**Wooden toucan pull toy: product brief**

**Who and why**
- For children of one to three, bought as a present by parents and grandparents who want a wooden toy without batteries.
- The toucan rolls on wheels behind a cord. Its beak opens and claps as it goes, and that clap is what sells it.

**Goals**
- At least 5 claps per metre, pulled forwards or pushed backwards.
- The beak opens at least 25 mm at the tip.
- Works at a toddler's pace, 0.5 m/s, on smooth wooden floors.

**Size and mass**
- At most 300 mm long and 85 mm wide, and 240 mm high with the beak lifted as far as it goes.
- At most 600 g, so that a small child can carry it.

**Safety and strength**
- Nothing comes off under a 90 N pull on any part a child can grip, the beak included.
- Takes 200 N anywhere on the back between the axles, from a child who leans on it.
- Driven parts never close a gap to between 5 and 12 mm, where a finger could be caught.
- The beak may rest on a finger with at most 1.5 N.
- Cord no longer than 300 mm. Paint with at most 90 ppm of lead.

**Use**
- Indoors, in heated and damp rooms. It will be chewed, dropped and turned upside down.

**Volume and cost**
- 400 a year.
- At most €40 for material and labour, with no tooling that needs thousands of sales to pay back.

**Who makes it**
- A small woodworking firm that saws, planes, laser-cuts, steam-bends, turns, mills, routes, glues and sprays. Local suppliers bend wire and sheet, machine metal, mould plastics, and sell springs, cord and hardware.

---

**What the clap asks of the wheels**

The floor is the only source of power, so the beak must run on what bare wheels can grip. At about 480 g the toy weighs 4.7 N, and with the head out in front some 3.3 N of that stands on the front wheels.

One clap per turn and 5 claps per metre allow a wheel of at most 1000 / (5π) = 64 mm. I take 60 mm, which gives a clap every 188 mm. The rear wheels are 32 mm, on a wheelbase of 104 mm.

Driving from the small rear wheels would clap more often. But 1.4 N at a radius of 16 mm and a friction of 0.3 gives only 7 N mm. The front pair gives 3.3 × 0.3 × 30 = 30 N mm. The front axle drives.

**Lifting the beak without biting**

A crank and link could pull the beak both open and shut. With 0.4 of grip, the front wheels would put nearly 9 N on a 4.5 mm crank. That is over 5 N on a finger at the corner of the mouth, against 1.5 N allowed.

So the drive only lifts. A disc set off centre on the axle raises a rod, the rod raises the head, and the head falls by its own weight. I estimate the head at 61 g with its centre 39 mm ahead of the pivot, or 23 N mm. At the mouth's corner, 32 mm ahead, that is 0.7 N. A round disc also works the same in both directions.

The disc sits 4.5 mm off centre, so the rod rises 9 mm. The rod stops 1.5 mm below the head when the beak is shut, or 1 mm once the body has settled on its axles, which lets the beak land on the lower beak with a knock. The other 7.5 mm acts 19.5 mm ahead of the pivot: atan(7.5/19.5) = 21°, or about 30 mm at the lower beak's tip, 85 mm ahead of the pivot.

**A narrow body inside a wide head**

Either the head straddles the neck, or a forked neck holds the head. Cut from one board, a forked body would be as wide as the head is now, 53.5 mm. With wheels it would be 93.5 mm wide, over the limit. Before the fork is cut out, it would also gain 18.5 mm × 13,700 mm² = 250 cm³ of maple, about 175 g, where the limit leaves only 120 g.

So the body is 35 mm thick and the head goes round it with 1.25 mm each side. Two 19 mm wheels, each 1 mm from the body, bring the width to 75 mm.

The cost aim settles how the head is made. A solid head would need a deep, wide slot cut into a thick block. Three flat layers can be routed from boards and glued: 8 mm pine sides, for lightness, on a 37.5 mm maple spacer that takes the knocks. The spacer is hollowed, since every gram out at the beak is paid for in wheel grip. Two 4 mm beech dowels locate the layers.

**When a child forces the beak**

Lifted by hand, the head stops at 30° against a crest on the neck, hidden inside the head. Pulling 90 N at the tip, 104 mm out, puts about 580 N on the crest 16 mm from the pivot. Over 5 × 30 mm that is 3.9 MPa, where hard maple takes about 10 across the grain. Each 8 mm eye peg takes about 265 N, 5.25 mm from the neck: 28 MPa in bending, where maple breaks near 100.

Pressing the beak down on the raised rod is worse: 90 × 104 / 20 = 470 N on the rod's dome, 430 N of it straight down onto the front axle. The axle is also drilled for the pin that holds the cam. The bending moment is 215 N × 9.5 mm = 2,050 N mm.

It grows if the toy is held on the floor. Held down at the rear axle, with the beak's tip 85 mm ahead of the front one, the toy puts 90 × (85 + 104) / 104 = 164 N on the front wheels. That adds 82 N × 14.75 mm = 1,210 N mm. A drilled 9 mm axle has a section of about 30 mm³, and 3,260 / 30 = 109 MPa would break it, as oak breaks near 100. So the axle is 12 mm, which gives 3,260 / 95 = 34 MPa at the price of a little more friction. The cam's wall is then only 2 mm on its thin side, but that side faces down when the rod is up, and the rod presses on 11 mm of maple.

The rear axle's worst case is the leaning child. With all 200 N over it, 15 mm off the centre line, one wheel takes about 150 N: 150 N × 10.5 mm on 21 mm³ gives 75 MPa at 6 mm diameter, too close to breaking under a child. The rear axle is 8 mm, which gives 75 × (6/8)³ = 32 MPa.

**Fingers near the cam**

The cam turns in a slot that is open below and in front. At its highest, with the axle's play, its rim reaches 47.5 mm above the floor. The slot's roof is at 60.5 mm, which leaves 13 mm. At its lowest the rim is 30 − 17 = 13 mm above the floor. Front wheels of 57 mm would leave 11.5 mm there, enough to catch a finger, so they are 60 mm. The cam's sides stand 1.5 mm from the slot. At the back of the head, the spacer slides round an arc on the neck 1 mm clear, so no gap opens there.

**Wood that swells, and wax**

Axles get 1 mm of play in their holes and the 6.35 mm rod gets 1.15 mm in its bore, so that damp does not seize them. But if the body's grain runs lengthwise, 3% of moisture moves the 111 mm of maple between axle and pivot by up to 1.2 mm, and the rod keeps its length. A heated room could then use up the rod's 1 mm gap and stop the clap, so I must settle grain and gap before release. The cam's rim, the rod, the spacer above it and the middle of each axle are waxed. I estimate a peak of 13 N mm to turn the waxed drive and 30 N mm dry. With the cord pulling upward, only about 2.5 N stays on the front wheels, so the floor must give a friction of about 0.17 waxed and 0.4 dry. The wax is a working part of the toy.

**Making 400 a year**

- Body, head layers and wheels are routed from planed board, which needs no special tooling. Inside corners keep a cutter's radius.
- Axles, pins and dowels are sawn from stock rod, and the cam is a slice of 25 mm round.
- The rod's ends and the eye pegs are turned.
- Body, head and peg heads are painted with certified toy paint. The oak wheels are oiled.
- The 4 mm cotton cord and the zinc-plated screw eye are bought. The eye is set in epoxy, and its tip stops 1.4 mm short of the rod bore.

**Putting it together**

1. Glue up the head, sand it flush and paint it.
2. Hold the cam in its slot and push the front axle through, then the rear axle through its own hole. Drill cam and axle together from below and glue in the pin. No glue goes between cam and axle, so none can reach a bearing.
3. Glue on all four wheels against shims.
4. Drop in the rod from above, flat foot first.
5. Put glue in the neck's peg holes, lower the head over the neck and push in the pegs until they bottom. That leaves 0.5 mm under their heads.
6. Drive in the screw eye, thread the cord and knot both ends.

**Check against the brief**

- Claps: met while the wheels grip and the rod keeps its gap, 5.3 per metre both ways.
- Beak opening: met, about 30 mm where 25 is asked.
- 0.5 m/s on smooth floors: to be tested. I expect the head to start leaving the rod at about 0.6 m/s. With the wax worn off, the wheels may skid, as 0.4 is more grip than the 0.3 I reckon with. The wax must prove to last, or the rod needs a way to be waxed again.
- Size: met, 257 mm long, 75 mm wide and under 214 mm high at the 30° stop, within 300, 85 and 240 mm.
- Mass: met, about 480 g of the 600 allowed.
- 90 N pull: to be tested. Glued wheels and pegs see under 0.3 MPa. The screw eye is the weak spot: its open ring sees 90 × 3 / 0.785 = 344 MPa and may take a slight set, and a sideways pull may bend its shank. If either gives way, a thicker, closed eye must replace it. The front axle and the cam pin also need proving, with the cam at its top and the toy held on the floor, where the wheels add to the bending and the axle sees 34 MPa. The pin and the cam's 2 mm wall, where the pin ends, need the same proof with the cam halfway up, when the rod tries to turn it with 470 × 4.5 = 2,100 N mm; the pin's shear must be worked out first. Axles must be straight-grained.
- 200 N on the back: to be tested. The rear axle sees 32 MPa with the load at one edge of the back, where oak breaks near 100.
- Finger gaps: missed upside down. There the rod floats until the gaping head stops it, and the turning cam closes the gap under its foot from 12.5 to 3.5 mm. The slot needs a guard that keeps fingers out, which isn't in the model yet. Upright: met, with 13 mm both over and under the cam and under 3 mm at wheels, neck and cam sides. At the end of the axle's float the cam clears its slot by only 0.5 mm.
- Beak on a finger: met, 0.7 N.
- Cord: met, cut to under 300 mm.
- Lead in paint: to be tested for each batch.
- Drops, damp and chewing: to be tested.
- €40: not costed. Flat routed layers, stock dowel and bought hardware serve it, but material and hours must be added up before release.

I won't release the toucan for making until its slot has a guard and it has passed the tests above.

design.py (build123d, millimetres) builds the pieces and their assembly, and ends with product, the parts list, where each made piece names the folder of its shop programs. Its other words: bodies: what moves as one, the first standing still; joins: how the copies of a body hold; joints: a tree, each at 0 in the pose drawn; stops: copies that meet at the end of a range; followers: pushed along until they touch; rolls: how it runs on the floor; cables: drawn only; order: each copy with the way it comes from, and how far; show: about six seconds of the product at work; along: threaded on before the wire is fixed; in_place: wound, tied or threaded where it sits; yearly: how many are made in a year; spec: the ratings, loads, sizes and flows of such a product.

FILE: design.py
"""Wooden toucan pull toy: a cam on the front axle lifts a rod, which claps the upper beak."""
import math

from build123d import *

# Flat pieces lie in XY as seen from the side: x behind the front axle, y above the floor.

GLUE = 0.1  # room on the diameter of a glued dowel
PLAY = 1  # room on the diameter of an axle

# Wheels and axles
FRONT_WHEEL_D, REAR_WHEEL_D = 60, 32  # the front pair keeps the cam over a finger's 12 mm off the floor
WHEEL_T, WHEEL_ROUND, WHEEL_GAP = 19, 3, 1
FRONT_AXLE_D, REAR_AXLE_D = 12, 8
WHEELBASE = 104
FRONT_AXLE = (0, FRONT_WHEEL_D / 2)
REAR_AXLE = (WHEELBASE, REAR_WHEEL_D / 2)

# Body and head
BODY_T, BODY_BEVEL = 35, 2.5
SIDE_T = 8
SIDE_BEVEL = 3.5
HEAD_GAP = 1.25  # between the neck and each head side
SPACER_T = BODY_T + 2 * HEAD_GAP
WIDTH = BODY_T + 2 * (WHEEL_GAP + WHEEL_T)
EYE = (19.5, 141)  # the head's pivot
MOUTH = 157.5  # height at which the spacer claps on the lower beak
PALATE = 146  # height of the spacer's underside over the rod
NECK_TOP = 144
NAPE_R, NAPE_FROM, NAPE_TO = 15, -14, 60  # the nape is an arc about the eye, between these angles
NAPE_GAP, HEEL_R = 1, 1.5  # the spacer's heel slides round the nape, too close for a finger
CREST_X = 9  # the neck's upright face inside the head, which is the open stop
GAPE = 30  # degrees at which the spacer meets the crest
LOBE = 15  # height of the body's underside at the front axle
NOTCH_R = 2.5  # under the wing tip, the cutter's radius
DOWELS = [(-70, 163), (-6, 169)]  # they locate the head sides on the spacer
DOWEL_D, DOWEL_L, DOWEL_DEPTH = 4, 46, 5

# Eye pegs
PEG_HEAD_D = 10
PEG_HEAD_H, PEG_RIM = 4, 1
PEG_D, PEG_END, PEG_GAP = 8, 0.5, 0.5  # shank, its lead-in, and room under the head
PEG_DEPTH = 15  # each peg bottoms in a blind hole of the neck, which sets the room under its head
PEG_L = PEG_DEPTH + HEAD_GAP + SIDE_T + PEG_GAP
RELIEF_D, VENT_D, VENT_ANGLE = 4, 2, 70  # spare glue goes between the pegs, and air out under the spacer
PIVOT_D = 8.5

# Drive; the cam's rim, the rod, the spacer over it and the middle of each axle are rubbed with paraffin wax
CAM_D, CAM_T, CAM_OFFSET = 25, 15, 4.5
PIN_D, PIN_L = 3, 24.8  # through the middle of cam and axle, sanded flush with the rim
SLOT_W, SLOT_TOP, SLOT_BACK = 18, 60.5, 37  # roof and back stay over a finger's 12 mm clear of the cam
ROD_D, ROD_L, BORE_D = 6.35, 106.5, 7.5  # the rod stops short of the spacer, so that the beak claps shut
ROD_DOME, ROD_EDGE = 7, 1  # radii of its top and of the edge of its flat foot
ROD_RISE = ROD_DOME - math.sqrt(ROD_DOME ** 2 - (ROD_D / 2) ** 2)
CAM_CENTRE = FRONT_AXLE[1] - CAM_OFFSET
ROD_FOOT = CAM_CENTRE + CAM_D / 2

# Screw eye No. 214 (2 x 12 with a 4 mm eye), bedded in epoxy and driven in until its ring seats, and cord
SCREW_D, RING_D = 2, 4
SCREW_L, SCREW_THREAD, SCREW_TIP, SCREW_END = 12, 8.4, 3.2, 0.3
RING_X, RING_Z = -21.2, 91
SCREW_SEAT = RING_X + RING_D / 2 + SCREW_D + SCREW_L - SCREW_THREAD  # where the thread begins
PILOT_D, PILOT_DEPTH, SHANK_HOLE_D = 1.3, 7.5, 2.1  # the pilot stays short of the rod bore, so that no epoxy gets there
CORD_D, KNOT_D, KNOT_TILT = 4, 11.5, -5
KNOT_AT, TUFT_AT, TUFT_L, TUFT_SPLAY, STRANDS = 13, 19, 13, 7, 7  # along the cord, from under the ring
CORD_END = (66, 17, KNOT_D / 2)


def from_eye(radius, angle):
    return EYE[0] + radius * math.cos(math.radians(angle)), EYE[1] + radius * math.sin(math.radians(angle))


def ramp(x, gap=0):
    """Height of the slope from the nape up to the crest, or of a face that lies gap over it."""
    angle = math.radians(NAPE_TO)
    return EYE[1] + (NAPE_R + gap - (x - EYE[0]) * math.cos(angle)) / math.sin(angle)


def stop_face(y):
    """The x of the spacer's face that lies flat on the crest when the beak gapes."""
    gape = math.radians(GAPE)
    return EYE[0] + (CREST_X - EYE[0]) / math.cos(gape) - (y - EYE[1]) * math.tan(gape)


# Outlines, as corners (x, y, radius)
NAPE = from_eye(NAPE_R / math.cos(math.radians(NAPE_TO - NAPE_FROM) / 2), (NAPE_FROM + NAPE_TO) / 2)
BODY = [
    (-74, MOUTH, 3), (-57, 148, 20), (-25.5, 136, 55),  # lower beak
    (-11, 116, 20), (-12.5, 101.5, 25), (-19.5, 86, 18), (-13.5, 68, 55),  # throat and chest
    (-13.5, LOBE, 13), (12, LOBE, 12), (21, 23, 15),  # lobe round the front axle
    (93, 26.5, 7),  # belly
    (96, 6.5, 7), (112, 6.5, 7), (113, 26, 5),  # lobe round the rear axle
    (169, 14, 3), (175.5, 33.5, 5),  # tail
    (110.5, 52, NOTCH_R), (118.5, 61, 3), (94.5, 62.5, 40), (58.5, 105.5, 25), (29, 117.5, 17),  # wing and back
    (*NAPE, NAPE_R), (CREST_X, ramp(CREST_X), 3), (CREST_X, NECK_TOP, 5),  # nape and crest
    (-14, NECK_TOP, 8), (-22.5, 152, 10), (-46, MOUTH, 40),  # mouth
]
HEAD = [
    (-87.5, 150.5, 4), (-59, 160, 55), (-23.5, 148.5, 60),  # tip and edge of the upper beak
    (-1, 125.5, 50), (39.5, 119.5, 17), (34, 154.5, 30),  # cheek
    (9.5, 175.5, 95), (-24.5, 186, 60), (-59.5, 179.5, 85), (-79.5, 164.5, 20),  # crown and ridge
]
THROAT = [  # what the spacer lacks of the head's outline
    (-75, 152, 0), (-66, MOUTH, 10), (-55, MOUTH, 1.5),  # face that claps
    (-68, 168.5, 5), (-38.5, 181, 70), (-16.5, 179, 5),  # hollow, for a light beak
    (-12, PALATE, 3), (stop_face(PALATE), PALATE, 1),  # block that the rod lifts, bare and waxed below
    (stop_face(160), 160, 5), (8, ramp(8, NAPE_GAP), 5),  # room for the crest
    (*from_eye(NAPE_R + NAPE_GAP, NAPE_TO), HEEL_R), (*from_eye(2 * NAPE_R, NAPE_TO), 0),  # heel
    (50, 110, 0), (-75, 110, 0),
]


def outline(corners):
    with BuildSketch(mode=Mode.PRIVATE) as sketch:
        with BuildLine():
            FilletPolyline([c[:2] for c in corners], radius=[c[2] for c in corners], close=True)
        make_face()
    return sketch.sketch


def spacer_outline():
    with BuildSketch(mode=Mode.PRIVATE) as sketch:
        add(outline(HEAD))
        add(outline(THROAT), mode=Mode.SUBTRACT)
        fillet(sketch.vertices().sort_by(Axis.X)[-1], HEEL_R)
    return sketch.sketch


def make_body():
    with BuildPart() as body:
        extrude(outline(BODY), BODY_T / 2, both=True)
        chamfer(body.faces().filter_by(Axis.Z).edges(), BODY_BEVEL)
        for place, d in ((FRONT_AXLE, FRONT_AXLE_D + PLAY), (REAR_AXLE, REAR_AXLE_D + PLAY), (EYE, RELIEF_D)):
            with Locations(place):
                Hole(d / 2)
        with Locations((*EYE, BODY_T / 2), (*EYE, -BODY_T / 2)):  # peg holes
            Hole((PEG_D + GLUE) / 2, PEG_DEPTH)
        with Locations(Location(from_eye(NAPE_R, VENT_ANGLE), VENT_ANGLE)):  # vent
            Cylinder(VENT_D / 2, 2 * NAPE_R, rotation=(0, 90, 0), mode=Mode.SUBTRACT)
        with BuildSketch(Plane.XZ.offset(-SLOT_TOP)):  # cam slot, open below and in front
            SlotOverall(2 * SLOT_BACK, SLOT_W)
        extrude(amount=SLOT_TOP, mode=Mode.SUBTRACT)
        with Locations(Plane.XZ):  # rod bore
            Hole(BORE_D / 2)
        with Locations(Location((SCREW_SEAT, RING_Z, 0), (0, 90, 0))):  # pilot and shank hole of the screw eye
            Cylinder(PILOT_D / 2, 2 * PILOT_DEPTH, mode=Mode.SUBTRACT)
            Cylinder(SHANK_HOLE_D / 2, SCREW_L, align=(Align.CENTER, Align.CENTER, Align.MAX), mode=Mode.SUBTRACT)
    return body.part


def head_side(way):
    """The glue face lies on z = 0 and the bevelled face toward way."""
    with BuildPart() as side:
        extrude(outline(HEAD), SIDE_T, dir=(0, 0, way))
        chamfer(side.faces().sort_by(Axis((0, 0, 0), (0, 0, way)))[-1].edges(), SIDE_BEVEL)
        with Locations(EYE):
            Hole(PIVOT_D / 2)
        with Locations(*DOWELS):
            Hole((DOWEL_D + GLUE) / 2, DOWEL_DEPTH)
    return side.part


def make_left_head_side():
    return head_side(1)


def make_right_head_side():
    return head_side(-1)


def make_head_spacer():
    with BuildPart() as spacer:
        extrude(spacer_outline(), SPACER_T / 2, both=True)
        with Locations(*DOWELS):
            Hole((DOWEL_D + GLUE) / 2)
    return spacer.part


def make_head_dowel():
    with BuildPart() as dowel:
        Cylinder(DOWEL_D / 2, DOWEL_L)
    return dowel.part


def make_eye_peg():
    with BuildPart() as peg:
        with BuildSketch(Plane.XZ):
            with BuildLine():
                Polyline((0, PEG_HEAD_H), (0, -PEG_L), (PEG_D / 2 - PEG_END, -PEG_L), (PEG_D / 2, PEG_END - PEG_L),
                         (PEG_D / 2, 0), (PEG_HEAD_D / 2, 0), (PEG_HEAD_D / 2, PEG_RIM))
                TangentArc((0, PEG_HEAD_H), (PEG_HEAD_D / 2, PEG_RIM), tangent=(1, 0))
            make_face()
        revolve(axis=Axis.Z)
    return peg.part


def wheel(d, axle_d):
    with BuildPart() as disc:
        Cylinder(d / 2, WHEEL_T)
        fillet(disc.edges().filter_by(GeomType.CIRCLE), WHEEL_ROUND)
        Hole((axle_d + GLUE) / 2)
    return disc.part


def make_front_wheel():
    return wheel(FRONT_WHEEL_D, FRONT_AXLE_D)


def make_rear_wheel():
    return wheel(REAR_WHEEL_D, REAR_AXLE_D)


def make_front_axle():
    with BuildPart() as axle:
        Cylinder(FRONT_AXLE_D / 2, WIDTH)
        with Locations(Plane.XZ):
            Hole((PIN_D + GLUE) / 2)
    return axle.part


def make_rear_axle():
    with BuildPart() as axle:
        Cylinder(REAR_AXLE_D / 2, WIDTH)
    return axle.part


def make_cam():
    with BuildPart() as cam:
        Cylinder(CAM_D / 2, CAM_T)
        with Locations((0, CAM_OFFSET)):
            Hole((FRONT_AXLE_D + GLUE) / 2)
        with Locations(Plane.XZ):
            Hole((PIN_D + GLUE) / 2)
    return cam.part


def make_cam_pin():
    with BuildPart() as pin:
        Cylinder(PIN_D / 2, PIN_L)
    return pin.part


def make_push_rod():
    end = ROD_L / 2
    with BuildPart() as rod:
        with BuildSketch(Plane.XZ):
            with BuildLine():
                Polyline((0, end), (0, -end), (ROD_D / 2, -end), (ROD_D / 2, end - ROD_RISE))
                TangentArc((0, end), (ROD_D / 2, end - ROD_RISE), tangent=(1, 0))
            make_face()
        revolve(axis=Axis.Z)
        fillet(rod.faces().sort_by(Axis.Z)[0].edges(), ROD_EDGE)
    return rod.part


def make_screw_eye():
    bend = (RING_D + SCREW_D) / 2
    foot = SCREW_L - SCREW_THREAD + SCREW_D / 2
    gap = math.degrees(math.asin(0.8 * SCREW_D / bend))
    down = (Align.CENTER, Align.CENTER, Align.MAX)
    with BuildPart() as eye:
        with Locations((0, 0, foot)):
            Cylinder(SCREW_D / 2, foot + SCREW_THREAD - SCREW_TIP, align=down)
            Sphere(SCREW_D / 2)
        with Locations((0, 0, SCREW_TIP - SCREW_THREAD)):
            Cone(SCREW_END / 2, SCREW_D / 2, SCREW_TIP, align=down)
        with Locations(Location((0, 0, foot + bend), (90, 0, 0))):
            Torus(bend, SCREW_D / 2, major_angle=360 - gap, rotation=(0, 0, -90))
    return eye.part


def make_cord_knot():
    """The cord's knotted and frayed end; the cord leaves along -z."""
    up = (Align.CENTER, Align.CENTER, Align.MIN)
    with BuildPart() as knot:
        Cylinder(CORD_D / 2, KNOT_AT, align=up)
        with Locations((0, 0, KNOT_AT - 1)):
            Torus((KNOT_D - CORD_D) / 2, CORD_D / 2, rotation=(0, KNOT_TILT, 0))
        with Locations((0, 0, KNOT_AT + 3)):
            Sphere(CORD_D)
        with Locations(Location((0, 0, TUFT_AT - 1), (0, TUFT_SPLAY, 0))):
            Cone(CORD_D / 2, CORD_D / 4, TUFT_L, align=up)
            with PolarLocations(0.55 * CORD_D, STRANDS):
                Cone(0.45 * CORD_D, 0.2 * CORD_D, TUFT_L - 1, rotation=(0, TUFT_SPLAY, 0), align=up)
    return knot.part


def upright(x, z, y=0):
    """Stands a flat piece up, its z toward the bird's left (-y)."""
    return Location((x, y, z), (90, 0, 0))


WHEEL_Y = (WIDTH - WHEEL_T) / 2
PEG_Y = SPACER_T / 2 + SIDE_T + PEG_GAP

if __name__ == "__main__":
    front_wheel, rear_wheel, peg, knot = make_front_wheel(), make_rear_wheel(), make_eye_peg(), make_cord_knot()
    assembly = Compound(children=[
        upright(0, 0) * make_body(),  # Body-1
        upright(0, 0, -SPACER_T / 2) * make_left_head_side(),  # Left head side-1
        upright(0, 0, SPACER_T / 2) * make_right_head_side(),  # Right head side-1
        upright(0, 0) * make_head_spacer(),  # Head spacer-1
        *[upright(*place) * make_head_dowel() for place in DOWELS],  # Head dowel
        *[Location((EYE[0], side * PEG_Y, EYE[1]), (-90 * side, 0, 0)) * peg for side in (-1, 1)],  # Eye peg
        *[upright(*FRONT_AXLE, side * WHEEL_Y) * front_wheel for side in (-1, 1)],  # Front wheel
        *[upright(*REAR_AXLE, side * WHEEL_Y) * rear_wheel for side in (-1, 1)],  # Rear wheel
        upright(*FRONT_AXLE) * make_front_axle(),  # Front axle-1
        upright(*REAR_AXLE) * make_rear_axle(),  # Rear axle-1
        upright(0, CAM_CENTRE) * make_cam(),  # Cam-1
        Pos(0, 0, CAM_CENTRE) * make_cam_pin(),  # Cam pin-1
        Pos(0, 0, ROD_FOOT + ROD_L / 2) * make_push_rod(),  # Push rod-1
        Location((SCREW_SEAT, 0, RING_Z), (0, -90, 90)) * make_screw_eye(),  # Screw eye-1
        Pos(RING_X, 0, RING_Z - CORD_D) * knot,  # Cord knot-1
        Location(CORD_END, (-90, 40, 0)) * knot,  # Cord knot-2
    ])

YELLOW, BLACK, COTTON = "#d9b526 paint", "black paint", "#d8cbb0 fabric"
DOWN, ACROSS = [0, 0, -1], [0, 1, 0]
PULL_TEST = 90  # newtons, toy safety test
LEAN = 200  # newtons, a toddler's weight on the bird's back
product = {
    "name": "Wooden toucan pull toy",
    "yearly": 400,
    "pieces": {
        "Body": {"folder": "body", "material": "maple", "finish": BLACK},
        "Left head side": {"folder": "left_head_side", "material": "pine", "finish": YELLOW},
        "Right head side": {"folder": "right_head_side", "material": "pine", "finish": YELLOW},
        "Head spacer": {"folder": "head_spacer", "material": "maple", "finish": YELLOW},
        "Head dowel": {"folder": "head_dowel", "material": "beech", "finish": "beech"},
        "Eye peg": {"folder": "eye_peg", "material": "maple", "finish": BLACK},
        "Front wheel": {"folder": "front_wheel", "material": "oak", "finish": "oak"},
        "Rear wheel": {"folder": "rear_wheel", "material": "oak", "finish": "oak"},
        "Front axle": {"folder": "front_axle", "material": "oak", "finish": "oak"},
        "Rear axle": {"folder": "rear_axle", "material": "oak", "finish": "oak"},
        "Cam": {"folder": "cam", "material": "maple", "finish": "waxed maple"},
        "Cam pin": {"folder": "cam_pin", "material": "beech", "finish": "beech"},
        "Push rod": {"folder": "push_rod", "material": "beech", "finish": "waxed beech"},
        "Screw eye": {"bought": "screw eye No. 214, 2 x 12, eye 4, wood thread, zinc plated steel",
                      "material": "zinc steel", "finish": "zinc steel", "grams": 0.74,
                      "threads": [{"male": True, "d": SCREW_D, "pitch": -0.9, "from": [0, 0, -SCREW_THREAD], "to": [0, 0, 0]}]},
        # the knots are tied in the one bought cord, which is drawn under cables
        "Cord knot": {"bought": "braided cotton cord 4 mm, its knotted end", "material": "fabric", "finish": COTTON, "grams": 0.5},
    },
    "bodies": {
        "frame": ["Body-1"],
        "front wheels": ["Front axle-1", "Front wheel-1", "Front wheel-2", "Cam-1", "Cam pin-1"],
        "rear wheels": ["Rear axle-1", "Rear wheel-1", "Rear wheel-2"],
        "rod": ["Push rod-1"],
        "head": ["Head spacer-1", "Left head side-1", "Right head side-1", "Head dowel-1", "Head dowel-2"],
    },
    "joins": [
        *[[f"{end} wheel-{n}", f"{end} axle-1", "glue"] for end in ("Front", "Rear") for n in (1, 2)],
        ["Cam pin-1", "Cam-1", "glue"], ["Cam pin-1", "Front axle-1", "glue"],  # the cam sits dry on the axle, so no glue reaches a bearing
        ["Left head side-1", "Head spacer-1", "glue"], ["Right head side-1", "Head spacer-1", "glue"],
        ["Head dowel-1", "Head spacer-1", "glue"], ["Head dowel-2", "Head spacer-1", "glue"],
        ["Eye peg-1", "Body-1", "glue"], ["Eye peg-2", "Body-1", "glue"],
        ["Screw eye-1", "Body-1", "glue"],  # epoxy fills the shank hole and locks the thread
        ["Cord knot-1", "Screw eye-1", "tie"],  # the cord slides in the ring, and a stopper knot keeps it there
    ],
    "joints": [
        {"name": "front axle", "type": "hinge", "on": "frame", "moves": "front wheels", "at": [FRONT_AXLE[0], 0, FRONT_AXLE[1]], "axis": ACROSS},
        {"name": "rear axle", "type": "hinge", "on": "frame", "moves": "rear wheels", "at": [REAR_AXLE[0], 0, REAR_AXLE[1]], "axis": ACROSS},
        # the range is the cam's stroke; upside down the rod floats on until the gaping spacer stops it
        {"name": "lift", "type": "slide", "on": "frame", "moves": "rod", "at": [0, 0, SLOT_TOP], "axis": [0, 0, 1], "range": [0, 2 * CAM_OFFSET]},
        {"name": "beak", "type": "hinge", "on": "frame", "moves": "head", "at": [EYE[0], 0, EYE[1]], "axis": ACROSS, "range": [0, GAPE]},
    ],
    "stops": [{"joint": "beak", "at": at, "between": ["Head spacer-1", "Body-1"]} for at in (0, GAPE)],
    "followers": [
        {"joint": "lift", "between": ["Push rod-1", "Cam-1"], "toward": -1},
        {"joint": "beak", "between": ["Head spacer-1", "Push rod-1"], "toward": -1},
    ],
    "rolls": {"along": [-1, 0, 0], "wheels": [["front axle", "Front wheel-1"], ["rear axle", "Rear wheel-1"]]},
    "cables": [{"d": CORD_D, "finish": COTTON, "through": [
        ["frame", [RING_X, 0, RING_Z], DOWN], ["frame", [RING_X, 0, 82], DOWN], ["frame", [-30, 0, 30], [-0.2, 0, -1]],
        ["frame", [-10, 6, CORD_D / 2], [1, 0.3, 0]], ["frame", [42, 14, CORD_D / 2], [1, 0.1, 0]], ["frame", CORD_END, [0.65, 0.75, 0]]]}],
    "order": [
        {"put": ["Body-1"]},
        {"put": ["Cam-1"], "from": DOWN, "travel": 40},  # held in its slot until the axle is through
        {"put": ["Front axle-1", "Rear axle-1"], "from": [0, -1, 0], "travel": WIDTH},
        {"put": ["Cam pin-1"], "from": DOWN, "travel": 35},  # its hole is drilled now, through cam and axle together
        {"put": ["Front wheel-1", "Rear wheel-1"], "from": [0, -1, 0], "travel": 25},  # each wheel is glued on against a shim
        {"put": ["Front wheel-2", "Rear wheel-2"], "from": ACROSS, "travel": 25},
        {"put": ["Push rod-1"], "from": [0, 0, 1], "travel": 125},
        {"group": "head", "steps": [  # glued up, sanded flush and painted as one
            {"put": ["Head spacer-1"]},
            {"put": ["Head dowel-1", "Head dowel-2"], "from": [0, -1, 0], "travel": DOWEL_L},
            {"put": ["Left head side-1"], "from": [0, -1, 0], "travel": 15},
            {"put": ["Right head side-1"], "from": ACROSS, "travel": 15}]},
        {"put": ["@head"], "from": [0, 0, 1], "travel": 45},  # the glue is already in the peg holes, and the pegs go in dry
        {"put": ["Eye peg-1"], "from": [0, -1, 0], "travel": 35},
        {"put": ["Eye peg-2"], "from": ACROSS, "travel": 35},
        {"put": ["Screw eye-1"], "from": [-1, 0, 0], "travel": 15},
        {"put": ["Cord knot-1", "Cord knot-2"], "in_place": "tied"},
    ],
    "show": [{"move": {"roll": 3 * math.pi * FRONT_WHEEL_D}, "seconds": 6, "steady": True}],
    "spec": {
        "size": [257, WIDTH, 184],  # with the beak shut
        "grams": 480,
        # the hand pulls the cord, and the floor turns the axle
        "work": [{"drive": "front axle", "by": "hand", "out": "lift", "travel": 2 * CAM_OFFSET},
                 {"drive": "front axle", "by": "hand", "out": "beak", "travel": 21}],
        "loads": [
            *[{"on": copy, "newtons": PULL_TEST, "way": [0, -1, 0]} for copy in ("Eye peg-1", "Left head side-1", "Front wheel-1", "Rear wheel-1")],
            *[{"on": "Screw eye-1", "newtons": PULL_TEST, "way": way} for way in ([-1, 0, 0], ACROSS, DOWN)],
            {"joint": "beak", "newtons": PULL_TEST},
            {"on": "Body-1", "newtons": LEAN, "way": DOWN, "at": [55, 0, 106]},
        ],
    },
}
